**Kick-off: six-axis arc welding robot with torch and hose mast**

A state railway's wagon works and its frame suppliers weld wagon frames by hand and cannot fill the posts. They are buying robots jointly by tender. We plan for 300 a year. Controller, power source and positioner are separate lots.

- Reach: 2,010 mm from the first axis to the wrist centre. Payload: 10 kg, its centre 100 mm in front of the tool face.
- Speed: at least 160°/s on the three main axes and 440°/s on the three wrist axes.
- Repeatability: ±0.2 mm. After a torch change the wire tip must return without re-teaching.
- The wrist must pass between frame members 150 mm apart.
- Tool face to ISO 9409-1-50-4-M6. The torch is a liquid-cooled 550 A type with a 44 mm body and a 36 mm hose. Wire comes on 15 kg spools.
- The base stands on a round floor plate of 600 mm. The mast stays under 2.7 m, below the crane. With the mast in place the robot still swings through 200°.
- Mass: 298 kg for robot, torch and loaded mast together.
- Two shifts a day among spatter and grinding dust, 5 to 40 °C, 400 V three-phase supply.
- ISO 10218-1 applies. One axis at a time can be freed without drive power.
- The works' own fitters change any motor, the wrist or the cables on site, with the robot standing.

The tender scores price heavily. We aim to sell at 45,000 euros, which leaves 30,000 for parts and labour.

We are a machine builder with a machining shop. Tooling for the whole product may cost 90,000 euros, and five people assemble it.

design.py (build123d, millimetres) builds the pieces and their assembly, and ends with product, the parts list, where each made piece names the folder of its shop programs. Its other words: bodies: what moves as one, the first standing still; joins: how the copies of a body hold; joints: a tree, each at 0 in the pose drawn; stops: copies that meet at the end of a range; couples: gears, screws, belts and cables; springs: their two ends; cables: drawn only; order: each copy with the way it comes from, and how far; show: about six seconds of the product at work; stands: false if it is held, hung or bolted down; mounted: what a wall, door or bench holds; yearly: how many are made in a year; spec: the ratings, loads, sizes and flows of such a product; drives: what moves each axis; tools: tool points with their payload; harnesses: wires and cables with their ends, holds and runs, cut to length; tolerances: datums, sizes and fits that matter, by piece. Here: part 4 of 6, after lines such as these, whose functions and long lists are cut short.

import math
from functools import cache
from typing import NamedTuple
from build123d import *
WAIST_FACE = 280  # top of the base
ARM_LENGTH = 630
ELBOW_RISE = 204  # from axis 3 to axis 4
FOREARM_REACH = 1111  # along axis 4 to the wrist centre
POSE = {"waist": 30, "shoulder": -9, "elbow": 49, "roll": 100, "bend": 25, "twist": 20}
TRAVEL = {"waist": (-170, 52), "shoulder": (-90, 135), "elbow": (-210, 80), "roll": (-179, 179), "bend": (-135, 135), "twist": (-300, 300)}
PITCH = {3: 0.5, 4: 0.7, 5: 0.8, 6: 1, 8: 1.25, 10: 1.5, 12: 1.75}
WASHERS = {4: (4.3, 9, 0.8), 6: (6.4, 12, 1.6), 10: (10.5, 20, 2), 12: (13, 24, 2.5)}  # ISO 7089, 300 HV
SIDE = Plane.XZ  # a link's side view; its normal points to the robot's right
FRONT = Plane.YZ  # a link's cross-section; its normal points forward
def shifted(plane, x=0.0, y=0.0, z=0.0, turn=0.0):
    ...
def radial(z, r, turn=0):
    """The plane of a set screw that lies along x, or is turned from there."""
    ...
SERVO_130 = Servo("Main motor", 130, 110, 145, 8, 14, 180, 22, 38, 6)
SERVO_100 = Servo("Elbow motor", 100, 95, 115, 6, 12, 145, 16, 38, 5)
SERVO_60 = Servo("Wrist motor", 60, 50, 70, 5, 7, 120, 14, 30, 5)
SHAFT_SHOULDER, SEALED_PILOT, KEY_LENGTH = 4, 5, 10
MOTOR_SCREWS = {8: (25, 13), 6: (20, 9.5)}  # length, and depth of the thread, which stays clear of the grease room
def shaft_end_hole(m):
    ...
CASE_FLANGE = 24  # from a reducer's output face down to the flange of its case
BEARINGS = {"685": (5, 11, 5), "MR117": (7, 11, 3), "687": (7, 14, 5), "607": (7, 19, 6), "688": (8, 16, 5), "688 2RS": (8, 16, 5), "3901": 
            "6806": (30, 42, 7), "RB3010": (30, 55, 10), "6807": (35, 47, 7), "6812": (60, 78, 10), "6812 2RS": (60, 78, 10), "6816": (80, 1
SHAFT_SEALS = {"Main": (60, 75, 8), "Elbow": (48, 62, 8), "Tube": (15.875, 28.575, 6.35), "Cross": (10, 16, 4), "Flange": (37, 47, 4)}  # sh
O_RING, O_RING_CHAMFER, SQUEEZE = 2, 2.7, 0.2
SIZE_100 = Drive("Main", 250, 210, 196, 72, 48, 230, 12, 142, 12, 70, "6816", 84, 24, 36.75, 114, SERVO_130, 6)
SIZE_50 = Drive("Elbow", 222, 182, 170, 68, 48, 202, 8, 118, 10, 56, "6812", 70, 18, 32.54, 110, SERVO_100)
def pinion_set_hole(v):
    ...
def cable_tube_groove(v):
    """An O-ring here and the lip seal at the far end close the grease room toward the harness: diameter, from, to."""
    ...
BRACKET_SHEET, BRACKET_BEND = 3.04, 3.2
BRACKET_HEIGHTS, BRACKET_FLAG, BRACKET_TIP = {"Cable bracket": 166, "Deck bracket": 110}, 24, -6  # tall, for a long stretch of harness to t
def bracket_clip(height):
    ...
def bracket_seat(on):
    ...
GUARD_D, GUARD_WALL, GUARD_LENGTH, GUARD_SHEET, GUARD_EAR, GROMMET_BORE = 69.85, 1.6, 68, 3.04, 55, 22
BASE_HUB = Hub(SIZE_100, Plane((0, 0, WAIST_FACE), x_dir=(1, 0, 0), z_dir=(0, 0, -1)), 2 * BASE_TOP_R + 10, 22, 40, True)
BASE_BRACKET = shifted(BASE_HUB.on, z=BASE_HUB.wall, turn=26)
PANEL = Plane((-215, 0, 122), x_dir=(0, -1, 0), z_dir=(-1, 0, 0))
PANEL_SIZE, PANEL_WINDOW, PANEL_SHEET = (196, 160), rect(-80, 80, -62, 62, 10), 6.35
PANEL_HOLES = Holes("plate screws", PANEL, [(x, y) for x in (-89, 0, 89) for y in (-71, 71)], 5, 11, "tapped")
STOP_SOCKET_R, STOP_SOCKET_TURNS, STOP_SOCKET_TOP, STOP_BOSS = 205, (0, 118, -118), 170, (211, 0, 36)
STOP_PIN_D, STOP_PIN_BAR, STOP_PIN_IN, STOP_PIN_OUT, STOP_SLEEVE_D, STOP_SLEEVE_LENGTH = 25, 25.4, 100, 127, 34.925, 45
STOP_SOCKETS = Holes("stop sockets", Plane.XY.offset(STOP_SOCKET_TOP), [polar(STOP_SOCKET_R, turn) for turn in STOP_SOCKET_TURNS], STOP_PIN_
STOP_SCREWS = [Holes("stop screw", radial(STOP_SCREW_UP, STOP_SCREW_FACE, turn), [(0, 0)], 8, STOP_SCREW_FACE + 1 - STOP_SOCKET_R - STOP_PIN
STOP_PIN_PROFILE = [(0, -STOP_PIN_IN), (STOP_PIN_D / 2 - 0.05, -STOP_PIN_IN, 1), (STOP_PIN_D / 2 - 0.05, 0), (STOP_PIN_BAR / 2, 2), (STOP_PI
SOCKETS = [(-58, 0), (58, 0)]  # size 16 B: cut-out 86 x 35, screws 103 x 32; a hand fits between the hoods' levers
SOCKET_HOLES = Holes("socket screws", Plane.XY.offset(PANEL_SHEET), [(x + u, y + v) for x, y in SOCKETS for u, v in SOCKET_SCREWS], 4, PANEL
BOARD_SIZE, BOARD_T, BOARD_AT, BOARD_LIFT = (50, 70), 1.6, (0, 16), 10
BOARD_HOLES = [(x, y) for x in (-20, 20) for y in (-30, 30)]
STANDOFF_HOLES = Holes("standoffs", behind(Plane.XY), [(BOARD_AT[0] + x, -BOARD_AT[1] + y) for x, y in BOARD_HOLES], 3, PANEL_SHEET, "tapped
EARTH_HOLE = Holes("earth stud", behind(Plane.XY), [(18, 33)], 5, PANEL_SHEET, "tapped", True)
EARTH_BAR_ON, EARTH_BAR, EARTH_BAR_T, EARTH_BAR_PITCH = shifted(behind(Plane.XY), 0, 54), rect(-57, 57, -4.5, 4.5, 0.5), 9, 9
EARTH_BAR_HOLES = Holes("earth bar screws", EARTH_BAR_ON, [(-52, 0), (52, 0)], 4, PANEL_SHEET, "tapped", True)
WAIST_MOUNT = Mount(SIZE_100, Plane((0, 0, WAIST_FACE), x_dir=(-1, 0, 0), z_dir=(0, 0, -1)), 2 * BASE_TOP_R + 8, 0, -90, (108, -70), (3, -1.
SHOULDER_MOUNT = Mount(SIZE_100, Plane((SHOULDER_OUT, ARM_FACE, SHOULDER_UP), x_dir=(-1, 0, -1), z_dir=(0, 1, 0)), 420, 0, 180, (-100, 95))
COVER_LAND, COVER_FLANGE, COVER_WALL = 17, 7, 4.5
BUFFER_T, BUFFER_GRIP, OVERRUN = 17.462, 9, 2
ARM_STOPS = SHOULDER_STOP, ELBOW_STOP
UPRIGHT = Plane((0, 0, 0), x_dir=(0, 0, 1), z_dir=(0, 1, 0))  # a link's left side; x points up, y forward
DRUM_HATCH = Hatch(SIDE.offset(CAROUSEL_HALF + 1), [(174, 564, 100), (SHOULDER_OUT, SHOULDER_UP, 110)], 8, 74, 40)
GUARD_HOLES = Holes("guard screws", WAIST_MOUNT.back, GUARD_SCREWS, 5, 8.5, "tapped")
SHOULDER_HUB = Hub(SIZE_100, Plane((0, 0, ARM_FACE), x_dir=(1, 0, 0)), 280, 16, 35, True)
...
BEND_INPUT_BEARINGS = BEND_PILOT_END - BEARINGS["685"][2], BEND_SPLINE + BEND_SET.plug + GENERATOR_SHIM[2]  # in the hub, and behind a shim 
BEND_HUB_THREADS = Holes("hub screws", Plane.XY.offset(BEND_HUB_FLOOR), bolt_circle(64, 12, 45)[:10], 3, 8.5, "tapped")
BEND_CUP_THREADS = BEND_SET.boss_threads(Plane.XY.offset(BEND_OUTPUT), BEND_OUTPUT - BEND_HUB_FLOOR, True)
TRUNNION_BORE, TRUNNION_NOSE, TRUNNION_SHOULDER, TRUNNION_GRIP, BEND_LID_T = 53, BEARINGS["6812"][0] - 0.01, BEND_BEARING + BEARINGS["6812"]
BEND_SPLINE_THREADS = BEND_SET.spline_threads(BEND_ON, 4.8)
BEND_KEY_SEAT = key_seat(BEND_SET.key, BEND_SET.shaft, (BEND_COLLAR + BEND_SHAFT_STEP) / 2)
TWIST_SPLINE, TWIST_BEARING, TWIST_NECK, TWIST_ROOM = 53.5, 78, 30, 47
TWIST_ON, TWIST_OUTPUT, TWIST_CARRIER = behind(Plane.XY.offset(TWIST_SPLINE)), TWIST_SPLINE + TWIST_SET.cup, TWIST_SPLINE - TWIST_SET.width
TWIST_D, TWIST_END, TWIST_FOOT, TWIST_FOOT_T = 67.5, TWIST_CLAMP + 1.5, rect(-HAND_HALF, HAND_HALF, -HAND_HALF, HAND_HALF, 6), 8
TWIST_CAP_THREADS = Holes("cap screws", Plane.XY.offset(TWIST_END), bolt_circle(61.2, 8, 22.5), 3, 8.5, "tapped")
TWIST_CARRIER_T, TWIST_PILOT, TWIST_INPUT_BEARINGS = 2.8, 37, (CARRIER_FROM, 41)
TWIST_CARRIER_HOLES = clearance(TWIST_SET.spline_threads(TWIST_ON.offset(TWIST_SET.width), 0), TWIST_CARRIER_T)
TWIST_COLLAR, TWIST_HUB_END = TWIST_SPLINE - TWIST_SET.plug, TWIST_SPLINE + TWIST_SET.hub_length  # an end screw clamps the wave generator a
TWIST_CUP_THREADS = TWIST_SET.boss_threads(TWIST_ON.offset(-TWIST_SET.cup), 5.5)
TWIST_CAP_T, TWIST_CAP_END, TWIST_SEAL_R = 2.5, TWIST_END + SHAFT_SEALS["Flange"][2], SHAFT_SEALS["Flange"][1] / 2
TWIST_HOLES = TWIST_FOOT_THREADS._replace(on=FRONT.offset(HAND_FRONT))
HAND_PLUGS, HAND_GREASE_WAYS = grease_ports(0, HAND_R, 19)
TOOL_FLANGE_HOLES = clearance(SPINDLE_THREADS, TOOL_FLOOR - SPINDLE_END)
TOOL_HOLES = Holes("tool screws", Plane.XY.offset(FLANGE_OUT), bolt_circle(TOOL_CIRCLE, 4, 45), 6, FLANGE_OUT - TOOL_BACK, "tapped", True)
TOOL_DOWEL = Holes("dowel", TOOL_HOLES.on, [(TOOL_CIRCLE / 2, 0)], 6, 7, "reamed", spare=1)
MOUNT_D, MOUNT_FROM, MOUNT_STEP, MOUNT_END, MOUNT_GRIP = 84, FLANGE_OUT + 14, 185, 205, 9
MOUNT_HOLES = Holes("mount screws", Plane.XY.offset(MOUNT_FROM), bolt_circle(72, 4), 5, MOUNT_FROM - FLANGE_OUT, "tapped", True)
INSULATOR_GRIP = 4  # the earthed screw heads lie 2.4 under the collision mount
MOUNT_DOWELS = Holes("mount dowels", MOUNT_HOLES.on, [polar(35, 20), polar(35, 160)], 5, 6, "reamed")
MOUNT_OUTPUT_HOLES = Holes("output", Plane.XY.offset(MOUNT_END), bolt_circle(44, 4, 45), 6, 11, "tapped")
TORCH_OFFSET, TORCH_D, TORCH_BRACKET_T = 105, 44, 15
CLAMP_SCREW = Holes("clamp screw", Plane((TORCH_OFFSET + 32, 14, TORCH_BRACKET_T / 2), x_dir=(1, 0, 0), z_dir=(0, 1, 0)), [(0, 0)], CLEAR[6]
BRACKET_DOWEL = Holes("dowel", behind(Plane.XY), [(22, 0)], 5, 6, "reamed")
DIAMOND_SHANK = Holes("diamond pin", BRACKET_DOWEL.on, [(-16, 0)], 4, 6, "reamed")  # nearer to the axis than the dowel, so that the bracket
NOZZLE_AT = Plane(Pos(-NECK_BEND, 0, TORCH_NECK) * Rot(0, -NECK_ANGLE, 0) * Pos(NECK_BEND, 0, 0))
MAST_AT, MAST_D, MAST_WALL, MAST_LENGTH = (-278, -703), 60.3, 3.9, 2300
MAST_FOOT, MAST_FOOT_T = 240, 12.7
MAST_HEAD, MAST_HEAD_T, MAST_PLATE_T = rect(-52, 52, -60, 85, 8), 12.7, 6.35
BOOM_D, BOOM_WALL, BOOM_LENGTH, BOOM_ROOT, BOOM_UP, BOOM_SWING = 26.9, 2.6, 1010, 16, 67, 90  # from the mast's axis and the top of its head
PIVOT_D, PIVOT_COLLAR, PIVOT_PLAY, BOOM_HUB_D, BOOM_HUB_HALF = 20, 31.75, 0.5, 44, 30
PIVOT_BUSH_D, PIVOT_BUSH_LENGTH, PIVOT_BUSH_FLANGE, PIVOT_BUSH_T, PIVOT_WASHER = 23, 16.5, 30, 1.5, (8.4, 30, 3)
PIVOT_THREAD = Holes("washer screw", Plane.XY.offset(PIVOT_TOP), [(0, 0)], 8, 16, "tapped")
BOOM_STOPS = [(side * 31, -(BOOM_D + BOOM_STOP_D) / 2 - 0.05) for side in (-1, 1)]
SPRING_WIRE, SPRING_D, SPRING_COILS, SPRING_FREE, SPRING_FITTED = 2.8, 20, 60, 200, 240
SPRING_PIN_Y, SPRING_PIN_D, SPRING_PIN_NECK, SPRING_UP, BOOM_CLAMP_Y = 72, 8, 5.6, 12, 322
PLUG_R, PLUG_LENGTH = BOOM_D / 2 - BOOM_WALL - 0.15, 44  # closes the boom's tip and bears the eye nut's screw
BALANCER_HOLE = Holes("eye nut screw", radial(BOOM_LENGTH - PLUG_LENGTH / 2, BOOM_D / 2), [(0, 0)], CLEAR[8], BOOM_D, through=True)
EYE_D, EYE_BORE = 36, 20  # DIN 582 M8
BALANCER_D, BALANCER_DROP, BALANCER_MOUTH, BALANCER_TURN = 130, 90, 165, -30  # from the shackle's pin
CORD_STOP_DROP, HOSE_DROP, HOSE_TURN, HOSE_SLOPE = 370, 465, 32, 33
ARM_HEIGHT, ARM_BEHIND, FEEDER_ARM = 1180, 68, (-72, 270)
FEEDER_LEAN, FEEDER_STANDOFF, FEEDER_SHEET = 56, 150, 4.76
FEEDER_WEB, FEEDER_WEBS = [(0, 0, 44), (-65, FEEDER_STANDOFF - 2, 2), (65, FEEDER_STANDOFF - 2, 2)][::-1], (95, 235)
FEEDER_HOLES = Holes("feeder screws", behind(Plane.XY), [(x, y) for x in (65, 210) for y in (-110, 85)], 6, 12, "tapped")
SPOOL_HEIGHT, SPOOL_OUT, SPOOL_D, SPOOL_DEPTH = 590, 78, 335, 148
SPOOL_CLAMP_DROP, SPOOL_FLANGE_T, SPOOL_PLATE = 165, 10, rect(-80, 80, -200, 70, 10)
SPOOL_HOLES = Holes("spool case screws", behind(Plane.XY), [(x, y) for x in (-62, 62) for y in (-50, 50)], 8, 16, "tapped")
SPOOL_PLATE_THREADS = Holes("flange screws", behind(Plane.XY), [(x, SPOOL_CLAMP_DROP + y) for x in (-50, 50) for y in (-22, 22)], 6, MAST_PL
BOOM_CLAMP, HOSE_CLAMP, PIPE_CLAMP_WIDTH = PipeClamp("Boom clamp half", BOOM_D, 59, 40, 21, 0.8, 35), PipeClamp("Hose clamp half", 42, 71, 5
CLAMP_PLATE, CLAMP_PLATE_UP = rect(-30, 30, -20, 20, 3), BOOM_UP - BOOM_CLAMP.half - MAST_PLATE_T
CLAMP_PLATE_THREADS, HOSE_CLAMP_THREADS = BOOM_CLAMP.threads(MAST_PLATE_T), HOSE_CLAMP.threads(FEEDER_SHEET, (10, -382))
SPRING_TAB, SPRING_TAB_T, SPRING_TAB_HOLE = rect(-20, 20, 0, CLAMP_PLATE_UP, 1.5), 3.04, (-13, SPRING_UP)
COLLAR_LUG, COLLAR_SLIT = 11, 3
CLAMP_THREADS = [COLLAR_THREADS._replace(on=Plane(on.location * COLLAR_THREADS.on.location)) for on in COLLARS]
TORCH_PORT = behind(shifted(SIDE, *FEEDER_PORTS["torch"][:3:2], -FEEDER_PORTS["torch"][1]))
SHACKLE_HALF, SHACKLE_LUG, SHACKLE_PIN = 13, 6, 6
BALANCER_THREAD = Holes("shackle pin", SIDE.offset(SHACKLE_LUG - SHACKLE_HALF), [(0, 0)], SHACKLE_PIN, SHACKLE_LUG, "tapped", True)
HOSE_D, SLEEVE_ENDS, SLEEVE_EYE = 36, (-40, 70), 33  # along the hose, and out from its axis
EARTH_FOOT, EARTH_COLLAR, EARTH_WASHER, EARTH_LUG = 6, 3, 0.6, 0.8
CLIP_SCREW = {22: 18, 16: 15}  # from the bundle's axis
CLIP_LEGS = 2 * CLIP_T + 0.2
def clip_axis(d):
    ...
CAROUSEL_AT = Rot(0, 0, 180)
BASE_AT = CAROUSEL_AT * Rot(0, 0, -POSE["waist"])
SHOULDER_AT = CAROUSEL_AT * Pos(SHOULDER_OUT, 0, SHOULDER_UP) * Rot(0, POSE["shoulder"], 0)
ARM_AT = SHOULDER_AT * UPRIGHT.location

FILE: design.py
ELBOW_AT = SHOULDER_AT * Pos(0, 0, ARM_LENGTH) * Rot(0, POSE["elbow"], 0)
FOREARM_AT = ELBOW_AT * Pos(0, 0, ELBOW_RISE) * Rot(POSE["roll"], 0, 0)
WRIST_AT = FOREARM_AT * Pos(FOREARM_REACH, 0, 0)
HAND_AT = WRIST_AT * Rot(0, POSE["bend"], 0)
TOOL_AT = HAND_AT * shifted(FRONT, turn=90 + POSE["twist"]).location
FLIP = Rot(180, 0, 0)


def point(place, x=0.0, y=0.0, z=0.0):
    return [round(v, 4) for v in (place * Pos(x, y, z)).position]


def way(place, x=0.0, y=0.0, z=1.0):
    return [round(v, 7) for v in (place * Pos(x, y, z)).position - place.position]


# ================================================================ the build: copies, bodies, joins, joints and order
PLACES, BODIES, JOINS, JOINTS, COUPLES, ORDER, PIECES = {}, {"base": []}, [], [], [], [], {}
PLUGS, HOLDS, MOTORS = {}, {}, {}


def copy(piece, body, place):
    PLACES.setdefault(piece, []).append(place)
    name = f"{piece}-{len(PLACES[piece])}"
    BODIES.setdefault(body, []).append(name)
    return name


def put(steps, names, place, travel):
    """A step in which the copies come in against the z of place."""
    steps.append({"put": names, "from": way(place, z=math.copysign(1, travel)), "travel": abs(travel)})
    return names[0]


def fit(steps, piece, body, place, travel):
    return put(steps, [copy(piece, body, place)], place, travel)


def put_group(steps, name, bench, place, travel):
    steps.append({"group": name, "steps": bench})
    put(steps, ["@" + name], place, travel)


def fit_screws(steps, body, places, d, length, kind="Cap screw"):
    piece = f"{kind} M{d}x{length}"
    standard, finish = {"Cap screw": ("ISO4762", "blackened steel"), "Button screw": ("ISO7380", "zinc steel"), "Set screw": ("ISO4026", "blackened steel"),
                        "Countersunk screw": ("ISO10642", "blackened steel")}[kind]
    PIECES[piece] = {"bought": f"{standard} M{d}x{length}", "finish": finish}
    return put(steps, [copy(piece, body, place) for place in places], places[0], length + 2)


def screw_down(steps, body, frame, holes, grip, length, kind="Cap screw", d=None, washers=False):
    d, places = d or holes.d, [frame * place for place in holes.places(grip)]
    if washers:
        PIECES[f"Washer M{d}"] = {"bought": f"ISO7089 M{d}"}
        put(steps, [copy(f"Washer M{d}", body, place) for place in places], places[0], 15)
        places = [place * Pos(0, 0, WASHERS[d][2]) for place in places]
    return fit_screws(steps, body, places, d, length, kind)


def fit_set_screw(steps, body, frame, hole, r, length):
    """r: where its tip lies."""
    fit_screws(steps, body, [frame * hole.on.offset(r + length - hole.on.origin.dot(hole.on.z_dir)).location], hole.d, length, "Set screw")


def fit_dowels(steps, body, frame, holes, length, seat):
    piece = f"Dowel {holes.d}x{length}"
    PIECES[piece] = {"bought": f"ISO2338 {holes.d}x{length}"}
    JOINS.extend([fit(steps, piece, body, frame * place, length), seat, "press"] for place in holes.places(-holes.depth))


def fit_key(steps, width, body, frame, seat):
    fit(steps, f"Parallel key {width}x{KEY_LENGTH}", body, frame * seat.on.offset(seat.floor).location, 10)


def fit_bearing(steps, size, outer_body, inner_body, place, travel):
    rings = [copy(f"Bearing {size} outer ring", outer_body, place), copy(f"Bearing {size} inner ring", inner_body, place)]
    put(steps, rings, place, travel)
    return rings


def hinge(name, on, moves, place):
    JOINTS.append({"name": name, "type": "hinge", "on": on, "moves": moves, "at": point(place), "axis": way(place)})
    if name in TRAVEL:
        JOINTS[-1]["range"] = [end - POSE[name] for end in TRAVEL[name]]


def couple(follows, drive, between, **how):
    COUPLES.append({"follows": follows, "drive": drive, "between": between, **how})


def fit_motor(steps, axis, m, body, place, travel=-40):
    MOTORS[axis] = [copy(f"{m.name} case", body, place), copy(f"{m.name} shaft", f"{axis} motor", place)]
    put(steps, MOTORS[axis], place, travel)
    hinge(f"{axis} motor", body, f"{axis} motor", place)
    for kind, at, plug in zip(("power", "encoder"), m.sockets(), ("M17 6", "M12 5") if m.side >= 100 else ("Mini-Fit 2x3", "Micro-Fit 2x3")):
        PLUGS[f"{axis} {kind}"] = {"on": MOTORS[axis][0], "by": plug, "at": point(place, *at), "out": way(place, 0, 1, 0), "row": way(place), "keyed": "numbered sleeve and lead length"}


def fit_clip(steps, hold, d, body, place, screw=10):
    """place: where its screw goes in; the bundle lies toward -x. It is opened again to take the harness"""
    at = place * Pos(-CLIP_SCREW[d], 0, 0)
    clip = [copy(f"Clip {d} band", body, at), copy(f"Clip {d} liner", body, at)]
    put(steps, clip, at, 30)
    fit_screws(steps, body, [place * Pos(0, 0, CLIP_LEGS)], 5, screw)
    HOLDS[hold] = {"by": clip[1], "at": point(at, z=clip_axis(d)), "along": way(at, 0, 1, 0)}


def fit_bracket(hold, d, body, frame, on, piece="Cable bracket"):
    bench, place, hole = [], frame * on.location, bracket_clip(BRACKET_HEIGHTS[piece])
    fit(bench, piece, body, place, 10)
    fit_clip(bench, hold, d, body, place * hole.on.location, 14)
    fit(bench, "Lock nut", body, place * hole.from_behind().on.location, 10)
    put_group(ORDER, f"{hold} bracket", bench, place, 350)
    screw_down(ORDER, body, frame, bracket_seat(on)[1], BRACKET_SHEET, 10)


def fit_drive(axis, mount, body, frame, link, hub_at):
    """Seal, centre gear, reducer and motor go into their casting; the output belongs to the link."""
    v, m, at, motor_at = mount.drive, mount.drive.motor, frame * mount.on.location, frame * mount.motor.location * FLIP
    casting, bench = BODIES[body][0], []
    JOINS.append([fit(ORDER, f"{v.name} shaft seal", body, at * Pos(0, 0, -v.seal_floor), 120), casting, "press"])
    mesh = (180 + mount.motor_turn * v.pinion) / v.teeth
    gear = fit(bench, f"{v.name} reducer centre gear", f"{axis} input", at * Rot(0, 0, mesh), -10)
    JOINS.append([fit_bearing(bench, v.bearing, body, f"{axis} input", at * Pos(0, 0, -v.room - BEARINGS[v.bearing][2]), -20)[1], gear, "press"])
    put_group(ORDER, f"{axis} centre gear with bearing", bench, at, 120)
    fit(ORDER, f"{v.name} O-ring", body, at * Pos(0, 0, -v.seat - O_RING / 2), 60)
    case, output = copy(f"{v.name} reducer case", body, at), copy(f"{v.name} reducer output", link, hub_at)
    put(ORDER, [case, output], at, 120)
    screw_down(ORDER, body, frame, mount.case_holes(), v.seat - CASE_FLANGE, 40)
    inlet, outlet = mount.grease_holes()
    fit(ORDER, "Grease nipple", body, frame * inlet.places()[0], 10)
    fit(ORDER, "Sealing ring", body, frame * outlet.places()[0], 10)
    screw_down(ORDER, body, frame, outlet, 1, 12)
    fit(ORDER, f"{m.name} O-ring", body, motor_at * Pos(0, 0, O_RING / 2), -350)
    bench = []
    fit_motor(bench, axis, m, body, motor_at)
    pinion = fit(bench, f"{v.name} pinion", f"{axis} motor", motor_at, 40)
    fit_set_screw(bench, f"{axis} motor", motor_at, pinion_set_hole(v), m.shaft / 2, 6)
    put_group(ORDER, f"{axis} motor with pinion", bench, motor_at, -350)
    screw_down(ORDER, body, frame, mount.motor_holes(), m.flange, MOTOR_SCREWS[m.screw][0])
    hinge(f"{axis} input", body, f"{axis} input", at)
    couple(f"{axis} input", axis, [gear, output], ratio=v.ratio, unit=True)
    couple(f"{axis} motor", f"{axis} input", [pinion, gear], ratio=-v.teeth / v.pinion)


def fit_earth_stud(steps, end, body, place, out):
    """The nut is drawn tight from the start; it is loosened for the lug when the harness is laid"""
    stud, *_ = [fit(steps, name, body, place * Pos(0, 0, z), 30) for name, z in (("Earth stud", 0), ("Earth lock washer", EARTH_COLLAR), ("Earth nut", EARTH_COLLAR + EARTH_WASHER + EARTH_LUG))]
    PLUGS[end] = {"on": stud, "by": "ring M5", "at": point(place, z=EARTH_COLLAR + EARTH_WASHER), "out": way(place, *out), "row": way(place)}


def fit_cable_tube(axis, v, body, place, travel):
    bench = []
    fit(bench, f"{v.name} cable tube", body, place, 10)
    fit(bench, f"{v.name} tube O-ring", body, place * Pos(0, 0, sum(cable_tube_groove(v)[1:]) / 2), -120)
    put_group(ORDER, f"{axis} cable tube", bench, place, travel)


def bolt_hub(hub, body, frame):
    screw_down(ORDER, body, frame, hub.bolt_holes(), 0, hub.screw, d=hub.drive.output_screw, washers=hub.washers)


def set_aside(name, start):
    """What was built since that step stands ready as a group."""
    ORDER[start:] = [{"group": name, "steps": ORDER[start:]}]

# ---------------------------------------------------------------- base, carousel, upper arm
BASE_HUB_AT, SHOULDER_HUB_AT, ELBOW_HUB_AT = BASE_AT * BASE_HUB.on.location, ARM_AT * SHOULDER_HUB.on.location, ARM_AT * ELBOW_HUB.on.location
PANEL_AT = BASE_AT * PANEL.location


def build_lower_arm():
    fit_dowels(ORDER, "base", BASE_AT, BASE_HUB.dowel_hole(), 20, fit(ORDER, "Base", "base", BASE_AT, 10))
    for name, k in (("front waist stop", 0), ("side waist stop", 2)):
        bench, at = [], BASE_AT * STOP_SOCKETS.places()[k]
        JOINS.append([fit(bench, "Stop pin", "base", at, 10), fit(bench, "Stop sleeve", "base", at * Pos(0, 0, STOP_PIN_OUT - STOP_SLEEVE_LENGTH), 60), "press"])
        put_group(ORDER, name, bench, at, STOP_PIN_IN + 10)
        fit_set_screw(ORDER, "base", BASE_AT, STOP_SCREWS[k], STOP_SOCKET_R + STOP_PIN_PROFILE[1][0], 25)
    fit_cable_tube("waist", SIZE_100, "base", BASE_HUB_AT, -20)
    start = len(ORDER)
    fit(ORDER, "Carousel", "carousel", CAROUSEL_AT, 10)
    fit_drive("waist", WAIST_MOUNT, "carousel", CAROUSEL_AT, "base", BASE_HUB_AT)
    fit_drive("shoulder", SHOULDER_MOUNT, "carousel", CAROUSEL_AT, "upper arm", SHOULDER_HUB_AT)
    fit_bracket("drum", 16, "carousel", CAROUSEL_AT, SHOULDER_MOUNT.bracket)
    set_aside("carousel with drives", start)
    put(ORDER, ["@carousel with drives"], BASE_AT, 130)
    bolt_hub(BASE_HUB, "base", BASE_AT)
    fit_bracket("base", 22, "base", BASE_AT, BASE_BRACKET)
    bench, at = [], CAROUSEL_AT * WAIST_MOUNT.back.location
    JOINS.append([fit(bench, "Guard foot", "carousel", at, 10), guard := fit(bench, "Guard tube", "carousel", at * Pos(0, 0, GUARD_SHEET), 10), "weld"])
    put_group(ORDER, "cable guard", bench, at, 350)
    screw_down(ORDER, "carousel", CAROUSEL_AT, GUARD_HOLES, GUARD_SHEET, 10)
    JOINS.append([fit(ORDER, "Tube grommet", "carousel", at * Pos(0, 0, GUARD_SHEET + GUARD_LENGTH), 30), guard, "press"])
    fit_bracket("deck", 22, "carousel", CAROUSEL_AT, WAIST_MOUNT.bracket, "Deck bracket")
    fit_cable_tube("shoulder", SIZE_100, "upper arm", SHOULDER_HUB_AT, 130)
    bench = []
    arm = fit(bench, "Upper arm", "upper arm", ARM_AT, 10)
    for stop in ARM_STOPS:
        for holes in stop.threads():
            fit(bench, f"{stop.joint.title()} buffer", "upper arm", ARM_AT * holes.on.location, 25)
            screw_down(bench, "upper arm", ARM_AT, holes, BUFFER_GRIP, 16)
    for hold, end in zip(("lower arm", "upper arm"), ARM_ENDS):
        fit_dowels(bench, "upper arm", ARM_AT, end.hub.dowel_hole(), 20, arm)
        fit_clip(bench, hold, 16, "upper arm", ARM_AT * end.clip_hole().places()[0] * Rot(0, 0, math.copysign(90, end.clip[1])))
        bench[-2] = {"put": bench[-2]["put"], "path": [way(ARM_AT, -22 * end.hub.on.x_dir.X, 0, 0), way(ARM_AT, z=80)]}
    fit_earth_stud(bench, "arm earth", "upper arm", ARM_AT * ARM_EARTH.places()[0], (1, 0, 0))
    put_group(ORDER, "upper arm with clips", bench, ARM_AT, 30)
    bolt_hub(SHOULDER_HUB, "upper arm", ARM_AT)
    fit_cable_tube("elbow", SIZE_50, "upper arm", ELBOW_HUB_AT, -20)


def build_elbow():
    start = len(ORDER)
    housing = fit(ORDER, "Elbow housing", "elbow", ELBOW_AT, 10)
    for holes in (ROLL_PLATE_DOWELS, MOTOR_PLATE_DOWELS):
        fit_dowels(ORDER, "elbow", ELBOW_AT, holes, 12, housing)
    fit_drive("elbow", ELBOW_MOUNT, "elbow", ELBOW_AT, "upper arm", ELBOW_HUB_AT)
    fit_bracket("elbow", 16, "elbow", ELBOW_AT, ELBOW_MOUNT.bracket)
    bench, at, flange_at = [], ELBOW_AT * ROLL_PLANE.location, FOREARM_AT * FRONT.offset(ROLL_SEAT + ROLL_OUTZ).location
    shaft_at = at * Pos(0, 0, -ROLL_SEAT)
    reducer = [copy("Roll reducer case", "elbow", at), copy("Roll reducer output", "forearm", flange_at * Pos(0, 0, -ROLL_OUTZ)), copy("Roll reducer input", "roll input", at)]
    put(bench, reducer, at, 10)
    shaft = fit(bench, "Roll shaft", "roll input", shaft_at, -20)
    screw_down(bench, "roll input", shaft_at, ROLL_SHAFT_HOLES.from_behind(), 0, 10, d=4)
    fit_key(bench, ROLL_KEY, "roll input", shaft_at, ROLL_KEY_SEAT)
    fit_pulley(bench, ROLL_PULLEY, "roll input", shaft_at * Pos(0, 0, ROLL_PULLEYS), -30)
    tail = shaft_at * Pos(0, 0, ROLL_TAIL)
    JOINS.extend([[fit_bearing(bench, "6807", "elbow", "roll input", tail, -15)[1], shaft, "press"], [fit_bearing(bench, "6902", "roll input", "drive tube", tail, -15)[0], shaft, "press"]])
    put_group(ORDER, "roll reducer with shaft", bench, at, 320)
    screw_down(ORDER, "elbow", ELBOW_AT, ROLL_HOLES, ROLL_FT, 20)
    hinge("roll input", "elbow", "roll input", at)
    couple("roll input", "roll", [reducer[2], reducer[1]], ratio=-WRIST_RATIO, unit=True)
    fit(ORDER, "Nose plate", "elbow", ELBOW_AT * NOSE_HOLES.on.location, 20)
    screw_down(ORDER, "elbow", ELBOW_AT, NOSE_HOLES, NOSE_SHEET, 12, "Button screw")
    bench = []
    JOINS.append([fit(bench, "Roll flange", "forearm", flange_at, 10), fit(bench, "Steady tube", "forearm", flange_at * Pos(0, 0, STEADY_FOOT), 20), "press"])
    fit_dowels(bench, "forearm", flange_at, ROLL_FLANGE_DOWEL, 16, "Roll flange-1")
    put_group(ORDER, "roll flange with steady", bench, flange_at, 20)
    screw_down(ORDER, "forearm", flange_at, ROLL_FLANGE_HOLES, 0, 16, d=5)
    lay_belt(ORDER, MOTOR_BELTS["roll"], "elbow", belt_place(ROLL_PULLEYS))
    fit(ORDER, "Roll plate", "elbow", ELBOW_AT * BULKHEAD.location, 100)
    screw_down(ORDER, "elbow", ELBOW_AT, ROLL_PLATE_HOLES, ROLL_PLATE_T, 20)
    fit_belt_motor("roll", "roll input", BULKHEAD, ROLL_PLATE_BACK, ROLL_PULLEYS, 90)
    set_aside("elbow with drives", start)
    put(ORDER, ["@elbow with drives"], ELBOW_HUB_AT, -120)
    bolt_hub(ELBOW_HUB, "upper arm", ARM_AT)
    put(ORDER, [copy("Forearm", "forearm", FOREARM_AT)], flange_at, 30)
    for angle in ROOT_ANGLES:  # each screw drops into its pocket, then slides home
        place = flange_at * Rot(0, 0, angle) * Pos(ROOT_CIRCLE / 2, 0, ROLL_FLANGE_T + FOREARM_FLANGE)
        fit_screws(ORDER, "forearm", [place], 6, 20)
        ORDER[-1] = {"put": ORDER[-1]["put"], "path": [way(place, z=21), way(place, 25, 0, 0)]}
    fit_dowels(ORDER, "forearm", FOREARM_AT, TIP_DOWEL, 16, "Forearm-1")


# ---------------------------------------------------------------- wrist
TUBE_AT = WRIST_AT * Plane((-BEND_CENTRES, 0, 0), x_dir=(0, 1, 0), z_dir=(-1, 0, 0)).location
INNER_AT = WRIST_AT * Plane((-TWIST_CENTRES, 0, 0), x_dir=(0, 1, 0), z_dir=(-1, 0, 0)).location


def fit_hub_screw(steps, bore, body, place, hole):
    if bore == TUBE_D:
        fit(steps, "Dog point screw", body, place * hole.on.offset(bore / 2 - DOG_LENGTH + DOG_SCREW - hole.on.origin.dot(hole.on.z_dir)).location, 8)
    else:
        fit_set_screw(steps, body, place, hole, bore / 2, 4)


def fit_hub_pin(steps, hub, body, place, z):
    JOINS.append([fit(steps, "Hub pin", body, place * radial(z, HUB_PIN_LENGTH / 2).location, 25), hub, "press"])


def fit_mitre_gear(steps, bore, body, place, travel=-30):
    if bore == CROSS_D:
        fit(steps, "Mitre shim", body, place * Pos(0, 0, MITRE_END), travel)
    gear = fit(steps, f"Mitre gear {bore}", body, place, travel)
    if bore != TUBE_D:
        fit_hub_pin(steps, gear, body, place, MITRE_PIN)
    for hole in mitre_set_holes(bore):
        fit_hub_screw(steps, bore, body, place, hole)
    return gear


def fit_pulley(steps, p, body, place, travel=40):
    pulley = fit(steps, p.name, body, place, travel)
    if p.pinned:
        fit_hub_pin(steps, pulley, body, place, PULLEY_PIN)
    for hole in p.set_holes():
        fit_hub_screw(steps, p.bore, body, place, hole)
        steps[-1] = {"put": steps[-1]["put"], "path": [way(place * hole.on.location, z=p.r + 3.5 - p.bore / 2), way(place, z=travel)]}
    return pulley


def fit_flexspline(steps, s, body, frame, on, threads):
    cup = fit(steps, f"{s.name} flexspline", body, frame * on.location, 50)
    fit(steps, f"{s.name} cup washer", body, frame * threads.on.offset(s.boss_thickness).location, 50)
    screw_down(steps, body, frame, threads, s.boss_thickness + CUP_WASHER, 10)
    steps[-1]["travel"] = 50
    return cup


def fit_wave_generator(steps, s, body, place, travel):
    generator = fit(steps, f"{s.name} wave generator", body, place * s.generator, -travel)
    for hole in s.set_holes():
        fit_set_screw(steps, body, place * s.generator, hole, s.shaft / 2 - SET_SCREW_SINK, 5)
    return generator


def build_axis_5(wrist):
    """The tilting body goes into the fork; trunnion, gear set, input shaft and lid follow from the left."""
    bench, left, tilted = [], WRIST_AT * CHEEKS[1].location, HAND_AT * CHEEKS[1].location
    body = fit(bench, "Tilting body", "hand", HAND_AT, 10)
    fit(bench, "Bend hub", "hand", tilted, 30)
    screw_down(bench, "hand", tilted, BEND_HUB_THREADS, BEND_HUB_TOP - BEND_HUB_FLOOR, 10)
    for size, side, z in (("6812 2RS", 1, BEND_BEARING), ("6806", -1, CARRIER_FROM)):
        JOINS.append([fit_bearing(bench, size, "hand", "forearm", HAND_AT * CHEEKS[side].offset(z).location, 20)[0], body, "press"])
    put_group(wrist, "tilting body with bearings", bench, HAND_AT * FRONT.location, 100)
    fit(wrist, "Trunnion shim", "forearm", left * Pos(0, 0, TRUNNION_SHOULDER - TRUNNION_SHIM[2]), 40)
    fit(wrist, "Bend trunnion", "forearm", left, 40)
    screw_down(wrist, "forearm", WRIST_AT, BEND_HOLES, TRUNNION_GRIP, 10)
    fit(wrist, "Bend circular spline", "forearm", left * BEND_ON.location, 20)
    cup, bench = fit_flexspline(wrist, BEND_SET, "hand", tilted, BEND_ON, BEND_CUP_THREADS), []
    shaft = fit(bench, "Bend input shaft", "bend input", left, 10)
    fit_key(bench, BEND_SET.key, "bend input", left, BEND_KEY_SEAT)
    generator = fit_wave_generator(bench, BEND_SET, "bend input", left * BEND_ON.location, 40)
    fit(bench, "Generator shim", "bend input", left * BEND_ON.offset(BEND_SET.plug).location, 20)
    for size, z, travel in zip(("685", "688 2RS"), BEND_INPUT_BEARINGS, (-10, 20)):
        JOINS.append([fit_bearing(bench, size, "hand" if size == "685" else "forearm", "bend input", left * Pos(0, 0, z), travel)[1], shaft, "press"])
    put_group(wrist, "bend input with bearings", bench, left, 50)
    fit(wrist, "Bend lid", "forearm", left, 20)
    screw_down(wrist, "forearm", left, BEND_SPLINE_THREADS, BEND_SET.width + BEND_LID_T, 14, "Countersunk screw")
    hinge("bend input", "forearm", "bend input", left)
    couple("bend input", "bend", [generator, cup], ratio=-WRIST_RATIO, unit=True)
    return fit_pulley(wrist, BEND_PULLEY, "bend input", left * Pos(0, 0, CROSS_PULLEY))


def build_axis_6(wrist):
    """Built on the bench as one cartridge, from the tool flange to the mitre gear."""
    bench, dowelled, nose = [], [], HAND_AT * FRONT.location
    fit(bench, "Twist housing", "hand", nose, 10)
    fit_bearing(bench, "RB3010", "hand", "tool", nose * Pos(0, 0, TWIST_BEARING), 20)
    cap = fit(bench, "Twist cap", "hand", nose, 10)
    screw_down(bench, "hand", nose, TWIST_CAP_THREADS, TWIST_CAP_T, 10, "Button screw")
    JOINS.append([fit(bench, "Flange shaft seal", "hand", nose * Pos(0, 0, TWIST_CAP_END) * FLIP, -10), cap, "press"])
    fit(bench, "Twist spindle", "tool", TOOL_AT, -55)
    fit_dowels(dowelled, "tool", TOOL_AT, TOOL_DOWEL, 16, fit(dowelled, "Tool flange", "tool", TOOL_AT, 10))
    put_group(bench, "tool flange with dowel", dowelled, TOOL_AT, 10)
    screw_down(bench, "tool", TOOL_AT, TOOL_FLANGE_HOLES, 0, 10, d=4)
    fit(bench, "Twist circular spline", "hand", nose * TWIST_ON.location, 20)
    cup, inner = fit_flexspline(bench, TWIST_SET, "tool", TOOL_AT, TWIST_ON, TWIST_CUP_THREADS), []
    carrier, pressed = fit(inner, "Twist carrier", "hand", nose, 10), []
    shaft = fit(pressed, "Twist input shaft", "twist input", nose, 10)
    put_group(inner, "twist input shaft with bearing", pressed, nose, 45)
    rings = [fit_bearing(stage, "688", "hand", "twist input", nose * Pos(0, 0, z), -35) for stage, z in zip((inner, pressed), TWIST_INPUT_BEARINGS)]
    JOINS.extend(join for outside, inside in rings for join in ([outside, carrier, "press"], [inside, shaft, "press"]))
    gear = fit_mitre_gear(inner, CROSS_D, "twist input", nose)
    generator = fit_wave_generator(inner, TWIST_SET, "twist input", nose * TWIST_ON.location, -20)
    fit(inner, "End washer", "twist input", nose * Pos(0, 0, TWIST_HUB_END), 10)
    fit_screws(inner, "twist input", [nose * Pos(0, 0, TWIST_HUB_END + END_WASHER[2])], 4, 10)
    put_group(bench, "twist input with carrier", inner, nose, -30)
    screw_down(bench, "hand", nose, TWIST_CARRIER_HOLES, 0, 16, d=3)
    put_group(wrist, "axis 6 cartridge", bench, nose, 50)
    screw_down(wrist, "hand", HAND_AT, TWIST_HOLES, TWIST_FOOT_T, 16)
    hinge("twist input", "hand", "twist input", nose)
    couple("twist input", "twist", [generator, cup], ratio=-WRIST_RATIO, unit=True)
    return gear


def fit_cross_shaft(steps, name, carried_by, turn=0):
    """A shaft with two bearings, a lip seal, a mitre gear and a pulley in its carrier, built on the bench."""
    bench, body, at = [], f"{name} cross shaft", WRIST_AT * CROSS_SHAFTS[name].location
    spin = at * Rot(0, 0, turn + 180 / MITRE_TEETH)
    carrier, pressed = fit(bench, "Bearing carrier", "forearm", at, -10), []
    shaft = fit(pressed, "Cross shaft", body, spin, -10)
    rings = [fit_bearing(stage, "688", "forearm", body, at * Pos(0, 0, z), -25) for stage, z in zip((pressed, bench), CROSS_BEARINGS)]
    seal = fit(bench, "Cross shaft seal", "forearm", at * Pos(0, 0, CROSS_BEARINGS[1] - 1) * FLIP, 30)
    put_group(bench, f"{body} with bearing", pressed, at, -45)
    JOINS.extend(join for outer, inner in rings for join in ([outer, carrier, "press"], [inner, shaft, "press"]))
    JOINS.append([seal, carrier, "press"])
    fit(bench, "Wrist O-ring", "forearm", at * Pos(0, 0, sum(CARRIER_GROOVE[1:]) / 2), -30)
    gear = fit_mitre_gear(bench, CROSS_D, body, spin)
    pulley = fit_pulley(bench, PLAIN_PULLEY if name == "centre" else WRIST_PULLEY, body, spin * Pos(0, 0, CROSS_PULLEY))
    put_group(steps, f"{name} cartridge", bench, at, 50)
    screw_down(steps, "forearm", WRIST_AT, carrier_holes(CROSS_SHAFTS[name]), WRIST_HALF - CARRIER_SEAT, 10)
    hinge(body, carried_by, body, at)  # the centre one runs in the wrist housing, but its turn is counted from the hand, whose gear it meshes
    return gear, pulley


def lay_belt(steps, wheels, body, place):
    belt = copy(f"Belt {belt_length(wheels)}", body, place)
    steps.append({"put": [belt], "in_place": "wound"})  # endless: it is looped over the flanged pulley and slid onto the plain one
    return belt


def fit_idler(steps, axis, pulley, belt):
    bench, hole, body = [], idler_hole(axis), f"{axis} idler"
    at = WRIST_AT * shifted(hole.on, *IDLERS[axis]).location
    eccentric = fit(bench, "Idler eccentric", "forearm", at, 10)
    roller, inner = fit_bearing(bench, "3901", body, "forearm", at * Pos(0, 0, ECCENTRIC_FOOT), 15)
    JOINS.append([inner, eccentric, "press"])
    put_group(steps, body, bench, at, 20)
    screw_down(steps, "forearm", WRIST_AT, hole, ECCENTRIC_TOP, 20, "Button screw")
    hinge(body, "forearm", body, at)
    couple(body, f"{axis} cross shaft", [roller, pulley], belt=belt, crossed=True)


def belt_place(x):
    return ELBOW_AT * REAR.offset(REAR.origin.X - x - PULLEY_WIDTH).location


def fit_belt_motor(axis, shaft, seat, back, x, turn):
    """The motor comes from behind with its pulley, enters the slack belt and is slid tight."""
    (driven, driver), bench, plate = MOTOR_PULLEYS[axis], [], ELBOW_AT * seat.location
    motor_at = plate * shifted(back, *WRIST_MOTORS[axis]).location * FLIP * Rot(0, 0, turn)
    fit_motor(bench, axis, SERVO_60, "elbow", motor_at)
    pulley = fit_pulley(bench, driver, f"{axis} motor", motor_at * Pos(0, 0, x - seat.origin.X + back.origin.Z))
    put_group(ORDER, f"{axis} motor with pulley", bench, plate, 130)
    screw_down(ORDER, "elbow", plate, motor_threads(back, axis), SERVO_60.flange, 14, washers=True)
    ORDER[-2]["travel"] = ORDER[-1]["travel"] = 130
    couple(f"{axis} motor", shaft, [pulley, f"{driven.name}-1"], belt=f"Belt {belt_length(MOTOR_BELTS[axis])}-1")

def build_wrist():
    wrist, shafts, bench = [], [], []
    tube = fit(shafts, "Drive tube", "drive tube", TUBE_AT * Pos(0, 0, TUBE_SOCKET), 10)
    inner = fit(bench, "Inner shaft", "inner shaft", INNER_AT, 10)
    for k, z in enumerate(INNER_STEADIES):
        steady, at = [], INNER_AT * Pos(0, 0, z)
        outside, inside = fit_bearing(steady, "MR117", "drive tube", "inner shaft", at, 10)
        tyre = fit(steady, "Steady tyre", "drive tube", at, 10)
        JOINS.extend([[inside, inner, "glue"], [tyre, outside, "snap"], [tyre, tube, "press"]])  # the glue is retaining compound
        put_group(bench, f"steady bearing {k + 1}", steady, at, INNER_TAIL - z + 5)
        JOINS.append([fit(bench, "Steady spacer", "inner shaft", at * Pos(0, 0, BEARINGS["MR117"][2]), INNER_TAIL - z + 5), inner, "glue"])
    JOINS.append([fit_bearing(bench, "687", "drive tube", "inner shaft", INNER_AT * Pos(0, 0, THRUST_SPACER_END), -80)[1], inner, "press"])
    JOINS.append([fit_bearing(shafts, "6002", "forearm", "drive tube", TUBE_AT * Pos(0, 0, TUBE_MITRE_END), -30)[1], tube, "press"])
    put_group(shafts, "inner shaft with bearings", bench, INNER_AT, -1150)
    tube_gear = fit_mitre_gear(shafts, TUBE_D, "drive tube", TUBE_AT, -90)
    fit(shafts, "Thrust spacer", "inner shaft", INNER_AT, -70)
    inner_gear = fit_mitre_gear(shafts, INNER_D, "inner shaft", INNER_AT, -45)
    JOINS.append([fit_bearing(shafts, "687", "forearm", "inner shaft", INNER_AT * Pos(0, 0, INNER_NOSE), -10)[1], inner, "press"])
    fit(wrist, "Wrist housing", "forearm", WRIST_AT, 10)
    put_group(wrist, "drive shafts", shafts, TUBE_AT, 120)
    bench, at = [], WRIST_AT * FRONT.offset(WRIST_ROOT).location
    JOINS.append([fit(bench, "Wrist spigot", "forearm", at, 10), fit(bench, "Tube shaft seal", "forearm", at * Pos(0, 0, SPIGOT_SEAL_FLOOR - SHAFT_SEALS["Tube"][2]), -15), "press"])
    fit(bench, "Spigot O-ring", "forearm", at * Pos(0, 0, sum(SPIGOT_GROOVE[1:]) / 2), 25)
    put_group(wrist, "spigot with seals", bench, at, -1100)
    JOINS.append([fit_bearing(wrist, "6002", "forearm", "drive tube", FOREARM_AT * FRONT.offset(STEADY_AT).location, -570)[1], tube, "press"])
    hinge("drive tube", "forearm", "drive tube", TUBE_AT)
    hinge("inner shaft", "forearm", "inner shaft", INNER_AT)

    bend_pulley, twist_gear = build_axis_5(wrist), build_axis_6(wrist)
    first, second, centre = fit_cross_shaft(wrist, "bend", "forearm"), fit_cross_shaft(wrist, "twist", "forearm", 90), fit_cross_shaft(wrist, "centre", "hand", -POSE["bend"])
    belts = [lay_belt(wrist, wheels, "forearm", WRIST_AT * CHEEKS[side].offset(CROSS_PULLEY).location) for side, wheels in zip(CHEEKS, WRIST_BELTS.values())]
    couple("bend cross shaft", "bend input", [first[1], bend_pulley], belt=belts[0])
    couple("drive tube", "bend cross shaft", [tube_gear, first[0]], ratio=-1)
    couple("centre cross shaft", "twist input", [centre[0], twist_gear], ratio=-1)
    couple("twist cross shaft", "centre cross shaft", [second[1], centre[1]], belt=belts[1])
    couple("inner shaft", "twist cross shaft", [inner_gear, second[0]], ratio=-1)
    for axis, (_, pulley), belt in zip(IDLERS, (first, second), belts):
        fit_idler(wrist, axis, pulley, belt)
    for side, on in CHEEKS.items():
        fit(wrist, "Wrist gasket", "forearm", WRIST_AT * on.offset(WRIST_HALF).location, 20)
        fit(wrist, "Wrist cover", "forearm", WRIST_AT * on.offset(WRIST_HALF + GASKET_SQUEEZED).location, 20)
        screw_down(wrist, "forearm", WRIST_AT, wrist_cover_holes(side), WRIST_COVER_GRIP + GASKET_SQUEEZED, 16)
        screw_down(wrist, "forearm", WRIST_AT, cover_nose_hole(side), WRIST_HALF - BEND_SEAT + WRIST_COVER_GRIP + GASKET_SQUEEZED, 20)
    for link, frame, ports in (("forearm", WRIST_AT, WRIST_PLUGS), ("hand", HAND_AT, HAND_PLUGS)):  # both gear rooms hold semi-fluid gear grease
        for port in ports:
            fit(wrist, "Grease plug", link, frame * port.places(-0.3)[0], 10)
    put_group(ORDER, "wrist", wrist, TUBE_AT, -1100)
    for side in (-1, 1):
        fit_screws(ORDER, "forearm", [FOREARM_AT * place for place in TIP_HOLES.places(WRIST_FLANGE) if side * place.position.Z > 0], 6, 25)
        ORDER[-1] = {"put": ORDER[-1]["put"], "path": [way(FOREARM_AT, 27, 0, 0), way(FOREARM_AT, z=40 * side)]}


def build_wrist_motors():
    """The belts are hung on the shafts before the plate closes them in."""
    rear, runs = ELBOW_AT * REAR.location, {"bend": ("drive tube", BEND_PULLEYS), "twist": ("inner shaft", TWIST_PULLEYS)}
    for axis, (shaft, x) in runs.items():
        fit_pulley(ORDER, MOTOR_PULLEYS[axis][0], shaft, FOREARM_AT * shifted(FRONT, z=x, turn=-90 if axis == "bend" else 180).location, -90)
        lay_belt(ORDER, MOTOR_BELTS[axis], "elbow", belt_place(x))
    fit(ORDER, "Tail shim", "inner shaft", INNER_AT * Pos(0, 0, INNER_APEX - TWIST_PULLEYS), 60)
    JOINS.append([fit_bearing(ORDER, "607", "elbow", "inner shaft", rear * Pos(*ON_AXIS_4, 1), 60)[1], "Inner shaft-1", "glue"])  # retaining compound of a grade that can be pulled apart
    fit(ORDER, "Motor plate", "elbow", rear, 110)
    screw_down(ORDER, "elbow", ELBOW_AT, MOTOR_PLATE_HOLES, MOTOR_PLATE_T, 20)
    for axis, (shaft, x) in runs.items():
        fit_belt_motor(axis, shaft, REAR, PLATE_BACK, x, 0)
    put(ORDER, [copy("Hood pillar", "elbow", rear * place) for place in PILLAR_HOLES.places()], rear, 20)


def fit_sealed(cover, body, place, travel):
    bench = []
    JOINS.append([fit(bench, cover, body, place, 10), fit(bench, f"{cover} seal", body, place, -travel), "glue"])
    put_group(ORDER, f"{cover.lower()} with seal", bench, place, travel)


def close_up():
    """The connector plate goes on, the harness is pulled in, and the covers follow."""
    bench, board_at = [], PANEL_AT * Pos(*BOARD_AT, -BOARD_LIFT) * FLIP
    fit(bench, "Connector plate", "base", PANEL_AT, 10)
    put(bench, [copy(name, "base", PANEL_AT * Pos(*at, PANEL_SHEET)) for name, at in zip(("Power socket", "Signal socket"), SOCKETS)], PANEL_AT, 25)
    screw_down(bench, "base", PANEL_AT, SOCKET_HOLES, 4, 10)
    put(bench, [copy("Board standoff", "base", PANEL_AT * place) for place in STANDOFF_HOLES.places()], board_at, 10)
    fit(bench, "Brake board", "base", board_at, 20)
    fit_screws(bench, "base", [board_at * Pos(*at, BOARD_T) for at in BOARD_HOLES], 3, 6)
    fit_earth_stud(bench, "earth", "base", PANEL_AT * EARTH_HOLE.places()[0], (-1, 0, 0))
    fit(bench, "Earth bar", "base", PANEL_AT, -20)
    screw_down(bench, "base", PANEL_AT, EARTH_BAR_HOLES, EARTH_BAR_T, 14)
    put_group(ORDER, "connector panel", bench, PANEL_AT, 40)
    screw_down(ORDER, "base", BASE_AT, PANEL_HOLES, PANEL_SHEET, 16)
    for name, hatch, body, frame in (("Drum cover", DRUM_HATCH, "carousel", CAROUSEL_AT), ("Elbow cover", ELBOW_HATCH, "elbow", ELBOW_AT)):
        fit(ORDER, name, body, frame * hatch.on.location, 80)
        screw_down(ORDER, body, frame, hatch.holes(), COVER_FLANGE, 16, "Button screw")
    for name, end in zip(("Shoulder cap", "Elbow cap"), ARM_ENDS):
        fit_sealed(name, "upper arm", ARM_AT, 100)
        for holes in end.cap_threads():
            screw_down(ORDER, "upper arm", ARM_AT, holes, CAP_GRIP, 20, "Button screw")
    fit(ORDER, "Top panel", "elbow", ELBOW_AT * TOP.location, 20)
    screw_down(ORDER, "elbow", ELBOW_AT, TOP_HOLES, TOP_SHEET, 12, "Button screw")
    fit_sealed("Rear hood", "elbow", ELBOW_AT * REAR.location, 170)
    screw_down(ORDER, "elbow", ELBOW_AT * REAR.location, HOOD_HOLES, 0, 16, d=5)


TORCH_AT = TOOL_AT * Pos(TORCH_OFFSET, 0, 0)


def build_torch():
    fit_dowels(ORDER, "tool", TOOL_AT, MOUNT_DOWELS, 12, fit(ORDER, "Insulator", "tool", TOOL_AT, 20))
    screw_down(ORDER, "tool", TOOL_AT, TOOL_HOLES, INSULATOR_GRIP, 16, washers=True)
    fit(ORDER, "Collision mount", "tool", TOOL_AT, 20)
    screw_down(ORDER, "tool", TOOL_AT, MOUNT_HOLES, MOUNT_GRIP, 20)
    bench, at = [], TOOL_AT * Pos(0, 0, MOUNT_END)
    bracket = fit(bench, "Torch bracket", "tool", at, 10)
    fit_dowels(bench, "tool", at, BRACKET_DOWEL, 12, bracket)
    JOINS.append([fit(bench, "Diamond pin", "tool", at * DIAMOND_SHANK.places(0)[0], 12), bracket, "press"])
    put_group(ORDER, "torch bracket with dowels", bench, at, 20)
    screw_down(ORDER, "tool", TOOL_AT, MOUNT_OUTPUT_HOLES, TORCH_BRACKET_T - 7, 16)
    JOINS.append([put(ORDER, [copy("Torch body", "tool", TORCH_AT)], TORCH_AT, -110), bracket, "clamp"])
    screw_down(ORDER, "tool", at, CLAMP_SCREW, 0, 30, d=6)
    put(ORDER, [copy("Torch neck", "tool", TORCH_AT), copy("Gas nozzle", "tool", TORCH_AT * NOZZLE_AT.location)], TORCH_AT, 20)


MAST = Pos(*MAST_AT, 0)
MAST_TOP = MAST_FOOT_T + MAST_LENGTH
CLAMP_AT = MAST * Pos(0, 0, ARM_HEIGHT)
HEAD_AT = MAST * Pos(0, 0, MAST_TOP + MAST_HEAD_T)
BOOM_AT = HEAD_AT * Pos(0, BOOM_ROOT, BOOM_UP) * UPRIGHT.location
SPRING_AT = HEAD_AT * Pos(0, SPRING_PIN_Y - (SPRING_PIN_NECK + SPRING_WIRE) / 2, SPRING_UP) * UPRIGHT.location * Rot(0, 0, 90)
EYE_AT = Pos(*point(BOOM_AT * BALANCER_HOLE.places(-BOOM_D)[0])) * Rot(0, 0, BALANCER_TURN)
BALANCER_AT = EYE_AT * Pos(0, 0, (SHACKLE_PIN - EYE_D - EYE_BORE) / 2)
HANGER_AT = Pos(*point(BALANCER_AT, z=-HOSE_DROP)) * Rot(0, 0, HOSE_TURN) * Rot(0, 90 + HOSE_SLOPE, 180) * Pos(-SLEEVE_EYE, 0, 0)
FEEDER_ARM_AT = MAST * Pos(0, ARM_BEHIND, ARM_HEIGHT) * Rot(FEEDER_LEAN, 0, 0)
FEEDER_AT = FEEDER_ARM_AT * Pos(0, 0, FEEDER_STANDOFF + FEEDER_SHEET)
SPOOL_AT = MAST * shifted(SIDE, 0, SPOOL_HEIGHT, SPOOL_OUT + MAST_PLATE_T).location


def build_boom():
    """The boom swings on a pin over the mast, and the balancer hangs in an eye at its tip."""
    bench, centre = [], HEAD_AT * Pos(0, 0, BOOM_UP)
    hub, boom = fit(bench, "Boom hub", "boom", centre, 10), fit(bench, "Boom", "boom", BOOM_AT, 20)
    JOINS.extend([[boom, hub, "weld"], [fit(bench, "Boom plug", "boom", BOOM_AT * Pos(0, 0, BOOM_LENGTH - PLUG_LENGTH), 50), boom, "weld"]])
    JOINS.extend([fit(bench, "Pivot bush", "boom", centre * turn * Pos(0, 0, BOOM_HUB_HALF), 20), hub, "press"] for turn in (FLIP, Pos()))
    JOINS.extend([fit(bench, BOOM_CLAMP.name, "boom", centre * Pos(0, BOOM_CLAMP_Y, 0) * turn, 30), boom, "clamp"] for turn in (FLIP, Pos()))
    anchor, at = [], HEAD_AT * Pos(0, BOOM_CLAMP_Y, CLAMP_PLATE_UP)
    JOINS.append([fit(anchor, "Spring tab", "boom", HEAD_AT * shifted(FRONT, BOOM_CLAMP_Y, 0, -SPRING_TAB_T / 2).location, 10), fit(anchor, "Clamp plate", "boom", at, 10), "weld"])
    put_group(bench, "spring anchor", anchor, at, -20)
    screw_down(bench, "boom", at, CLAMP_PLATE_THREADS, BOOM_CLAMP.screw - 6, BOOM_CLAMP.screw)
    fit(bench, "Eye nut", "boom", EYE_AT * FLIP, 20)
    screw_down(bench, "boom", BOOM_AT, BALANCER_HOLE, 0, 35, d=8)
    put_group(ORDER, "boom with clamp", bench, HEAD_AT, 120)
    fit(ORDER, "Pivot washer", "base", HEAD_AT * PIVOT_THREAD.on.location, 10)
    screw_down(ORDER, "base", HEAD_AT, PIVOT_THREAD, PIVOT_WASHER[2], 16)
    put(ORDER, [copy("Boom spring", "base", SPRING_AT)], MAST * FRONT.location, 60)
    put(ORDER, [copy("Balancer", "balancer", BALANCER_AT), copy("Cord stop", "balancer", BALANCER_AT * Pos(0, 0, -CORD_STOP_DROP)), copy("Hose hanger", "balancer", HANGER_AT)], BALANCER_AT, -30)
    screw_down(ORDER, "balancer", BALANCER_AT, BALANCER_THREAD, 2 * SHACKLE_HALF - SHACKLE_LUG, 30)
    hinge("boom", "base", "boom", centre)
    JOINTS[-1]["range"] = [-BOOM_SWING, BOOM_SWING]
    JOINTS.append({"name": "balancer", "type": "ball", "on": "boom", "moves": "balancer", "at": point(BALANCER_AT, z=-SHACKLE_PIN / 2), "axis": [0, 0, 1], "slack": True})


def build_mast():
    foot = fit(ORDER, "Mast foot", "base", MAST, 10)
    mast = fit(ORDER, "Mast", "base", MAST * Pos(0, 0, MAST_FOOT_T), 10)
    for name, at in (("Flange clamp", MAST * Pos(0, 0, SPOOL_HEIGHT - SPOOL_CLAMP_DROP) * Rot(0, 0, 180)), ("Cross clamp", CLAMP_AT)):
        JOINS.append([clamp := fit(ORDER, name, "base", at, MAST_TOP + 50 - at.position.Z), mast, "clamp"])
        screw_down(ORDER, "base", at, CLAMP_THREADS[0], COLLAR_LUG + COLLAR_SLIT, 25)
    head = fit(ORDER, "Mast head", "base", MAST * Pos(0, 0, MAST_TOP), 20)
    posts = [fit(ORDER, "Pivot pin", "base", HEAD_AT, 20), *[fit(ORDER, "Boom stop", "base", HEAD_AT * Pos(*at, 2 - MAST_HEAD_T), 20) for at in BOOM_STOPS]]
    JOINS.extend([[mast, foot, "weld"], *([head, other, "weld"] for other in (mast, *posts))])  # MAG fillet welds
    JOINS.append([fit(ORDER, "Spring pin", "base", HEAD_AT * Pos(0, SPRING_PIN_Y, 0), 20), head, "press"])
    fit(ORDER, "Spool plate", "base", at := SPOOL_AT * Pos(0, 0, -MAST_PLATE_T), 20)
    screw_down(ORDER, "base", at, SPOOL_PLATE_THREADS, SPOOL_FLANGE_T, 16)
    ORDER[-1]["travel"] = 200
    bench, along = [], FEEDER_ARM_AT * FRONT.location
    arm = fit(bench, "Feeder arm", "base", along * Pos(0, 0, FEEDER_ARM[0]), 10)
    webs = [fit(bench, "Feeder web", "base", along * Pos(0, 0, x), 200) for x in FEEDER_WEBS]
    plate = fit(bench, "Feeder plate", "base", FEEDER_AT * Pos(0, 0, -FEEDER_SHEET), 20)
    JOINS.extend([*([web, other, "weld"] for web in webs for other in (arm, plate)), [clamp, arm, "clamp"]])
    put_group(ORDER, "feeder bracket", bench, along, 130)
    screw_down(ORDER, "base", CLAMP_AT, CLAMP_THREADS[1], COLLAR_LUG + COLLAR_SLIT, 25)
    fit(ORDER, "Wire feeder", "base", FEEDER_AT, 20)
    screw_down(ORDER, "base", FEEDER_AT, FEEDER_HOLES, FEEDER_SHEET, 16)
    put(ORDER, [copy("Torch connector", "base", FEEDER_AT)], FEEDER_AT * TORCH_PORT.location, 30)
    fit(ORDER, "Spool case", "base", SPOOL_AT, 20)
    screw_down(ORDER, "base", SPOOL_AT, SPOOL_HOLES, MAST_PLATE_T, 20)
    ORDER[-1]["travel"] = 200
    at = FEEDER_AT * HOSE_CLAMP_THREADS.on.offset(HOSE_CLAMP.half - FEEDER_SHEET).location
    for turn, travel in ((FLIP, -20), (Pos(), 20)):
        fit(ORDER, HOSE_CLAMP.name, "base", at * turn, travel)
    screw_down(ORDER, "base", FEEDER_AT, HOSE_CLAMP_THREADS, HOSE_CLAMP.screw - 6 - FEEDER_SHEET, HOSE_CLAMP.screw)


hinge("waist", "base", "carousel", Pos(0, 0, WAIST_FACE))
hinge("shoulder", "carousel", "upper arm", SHOULDER_HUB_AT)
hinge("elbow", "upper arm", "elbow", ELBOW_HUB_AT)
hinge("roll", "elbow", "forearm", FOREARM_AT * FRONT.offset(NOSE_END).location)
hinge("bend", "forearm", "hand", WRIST_AT * CHEEKS[1].location)
hinge("twist", "hand", "tool", TOOL_AT * Pos(0, 0, TWIST_END))
for stage in (build_lower_arm, build_elbow, build_wrist, build_wrist_motors, close_up, build_torch, build_mast, build_boom):
    stage()


# ================================================================ parts list
ORANGE, DARK, BLACK, GREY = "#e2501c paint", "#2f3335 paint", "#1c1d20 paint", "#474d52 paint"
CAST, BAR, STEEL, ALLOY = "aluminium A356", "aluminium 6061-T6", "mild steel S235", "alloy steel 42CrMo4"  # the foundry treats the links and the base to T6, which has no step of its own here
for names, material, finish in [
        (["Base"], CAST, DARK), (["Carousel", "Drum cover", "Upper arm", "Elbow housing", "Forearm"], CAST, ORANGE), (["Shoulder cap", "Elbow cap", "Rear hood", "Elbow cover"], CAST, DARK),
        (["Top panel", "Nose plate"], "aluminium 5052-H32", DARK), (["Wrist housing", "Wrist cover", "Tilting body", "Twist housing", "Torch bracket"], BAR, BLACK),
        (["Main cable tube", "Elbow cable tube", "Motor plate", "Roll plate", "Roll shaft", "Steady tube", "Steady spacer", "Wrist spigot"], BAR, "aluminium"),
        (["Stop sleeve", "Shoulder buffer", "Elbow buffer"], "TPU", "black rubber"), (["Wrist gasket"], "rubber NBR", "black rubber"),  # the polyurethane is 60 Shore D
        (["Main pinion", "Elbow pinion", "Thrust spacer", "Idler eccentric", "Cross shaft", "Bearing carrier", "Drive tube"], ALLOY, "bright steel"), (["Inner shaft"], "hardened shaft steel", "bright steel"),
        (["Bend hub", "Bend trunnion", "Bend lid", "Bend input shaft", "Bend cup washer", "Twist carrier", "Twist input shaft", "Twist spindle", "Twist cup washer"], ALLOY, "bright steel"),
        (["Roll flange", "Twist cap", "Tool flange", "Stop pin"], ALLOY, "blackened steel"), (["Insulator"], "phenolic laminate", "#26201c plastic"), (["Brake board"], "FR4", "green"), (["Steady tyre"], "rubber NBR", "black rubber"),
        (["Cable bracket", "Deck bracket", "Guard foot", "Guard tube", "Connector plate"], STEEL, "zinc steel"), (["Boom spring"], "spring steel", "bright steel"),
        (["Mast", "Mast foot", "Mast head", "Pivot pin", "Boom stop", "Boom hub", "Boom", "Boom plug", "Clamp plate", "Spring tab", "Spool plate", "Feeder arm", "Feeder web", "Feeder plate"], STEEL, GREY)]:
    PIECES.update({name: {"folder": name.lower().replace(" ", "_"), "material": material, "finish": finish} for name in names})


def buy(name, what, material, finish, grams, threads=(), **more):
    PIECES[name] = {"bought": what, "material": material, "finish": finish, "grams": grams, **({"threads": list(threads)} if threads else {}), **more}


def thread(male, d, z0, z1):
    return {"male": male, "d": d, "pitch": PITCH[d], "from": [0, 0, z0], "to": [0, 0, z1]}


for m, rating, case, rotor in ((SERVO_130, "3 kW, 9.5 N m, up to 4000 rpm, short sealed shaft", 11400, 560), (SERVO_100, "1.3 kW, 4.2 N m, up to 4000 rpm, short sealed shaft", 5150, 260), (SERVO_60, "400 W, 1.27 N m, up to 6000 rpm", 1470, 180)):
    what = f"AC servo motor {m.side} mm, 400 V, {rating}, with 24 V holding brake, thermal protector and multi-turn absolute encoder"
    buy(f"{m.name} case", what, "aluminium", BLACK, case)
    buy(f"{m.name} shaft", what, "steel", "bright steel", rotor, shaft_end_hole(m).threads())
for v, rating, grams in ((SIZE_100, "size 100, 980 N m", (4750, 14300, 2700)), (SIZE_50, "size 50, 490 N m", (3800, 10550, 1700))):
    what = f"hollow two-stage cycloidal reducer {rating}, {v.ratio} to 1, with main bearings, output seal and centre gear"
    buy(f"{v.name} reducer case", what, "alloy steel", "grey steel", grams[0])
    buy(f"{v.name} reducer output", what, "alloy steel", "bright steel", grams[1], v.output_holes().threads())
    buy(f"{v.name} reducer centre gear", what, "hardened steel", "bright steel", grams[2])
    PIECES[f"{v.name} tube O-ring"] = {"bought": f"ORING {v.bore - 2 * O_RING}x{O_RING}"}
    PIECES[f"{v.name} O-ring"] = {"bought": f"ORING {v.body}x{O_RING}"}
    PIECES[f"{v.motor.name} O-ring"] = {"bought": f"ORING {v.motor.pilot}x{O_RING}"}
PIECES.update({name: {"bought": f"ORING {bore}x{WRIST_O_RING}"} for name, bore in WRIST_O_RINGS.items()})
for name, (shaft, seat, width) in SHAFT_SEALS.items():
    buy(f"{name} shaft seal", f"rotary shaft seal {shaft} x {seat} x {width}, type A, nbr", "rubber", "black rubber", round(0.004 * shaft * (seat - shaft) * width, 1))
what = "strain wave reducer, hollow unit 32 with long output spigot, 50 to 1, 76 N m, bore 36"
buy("Roll reducer case", what, "alloy steel", "blackened steel", 3060)
buy("Roll reducer output", what, "bearing steel", "bright steel", 1080, ROLL_OUTPUT_HOLES.threads())
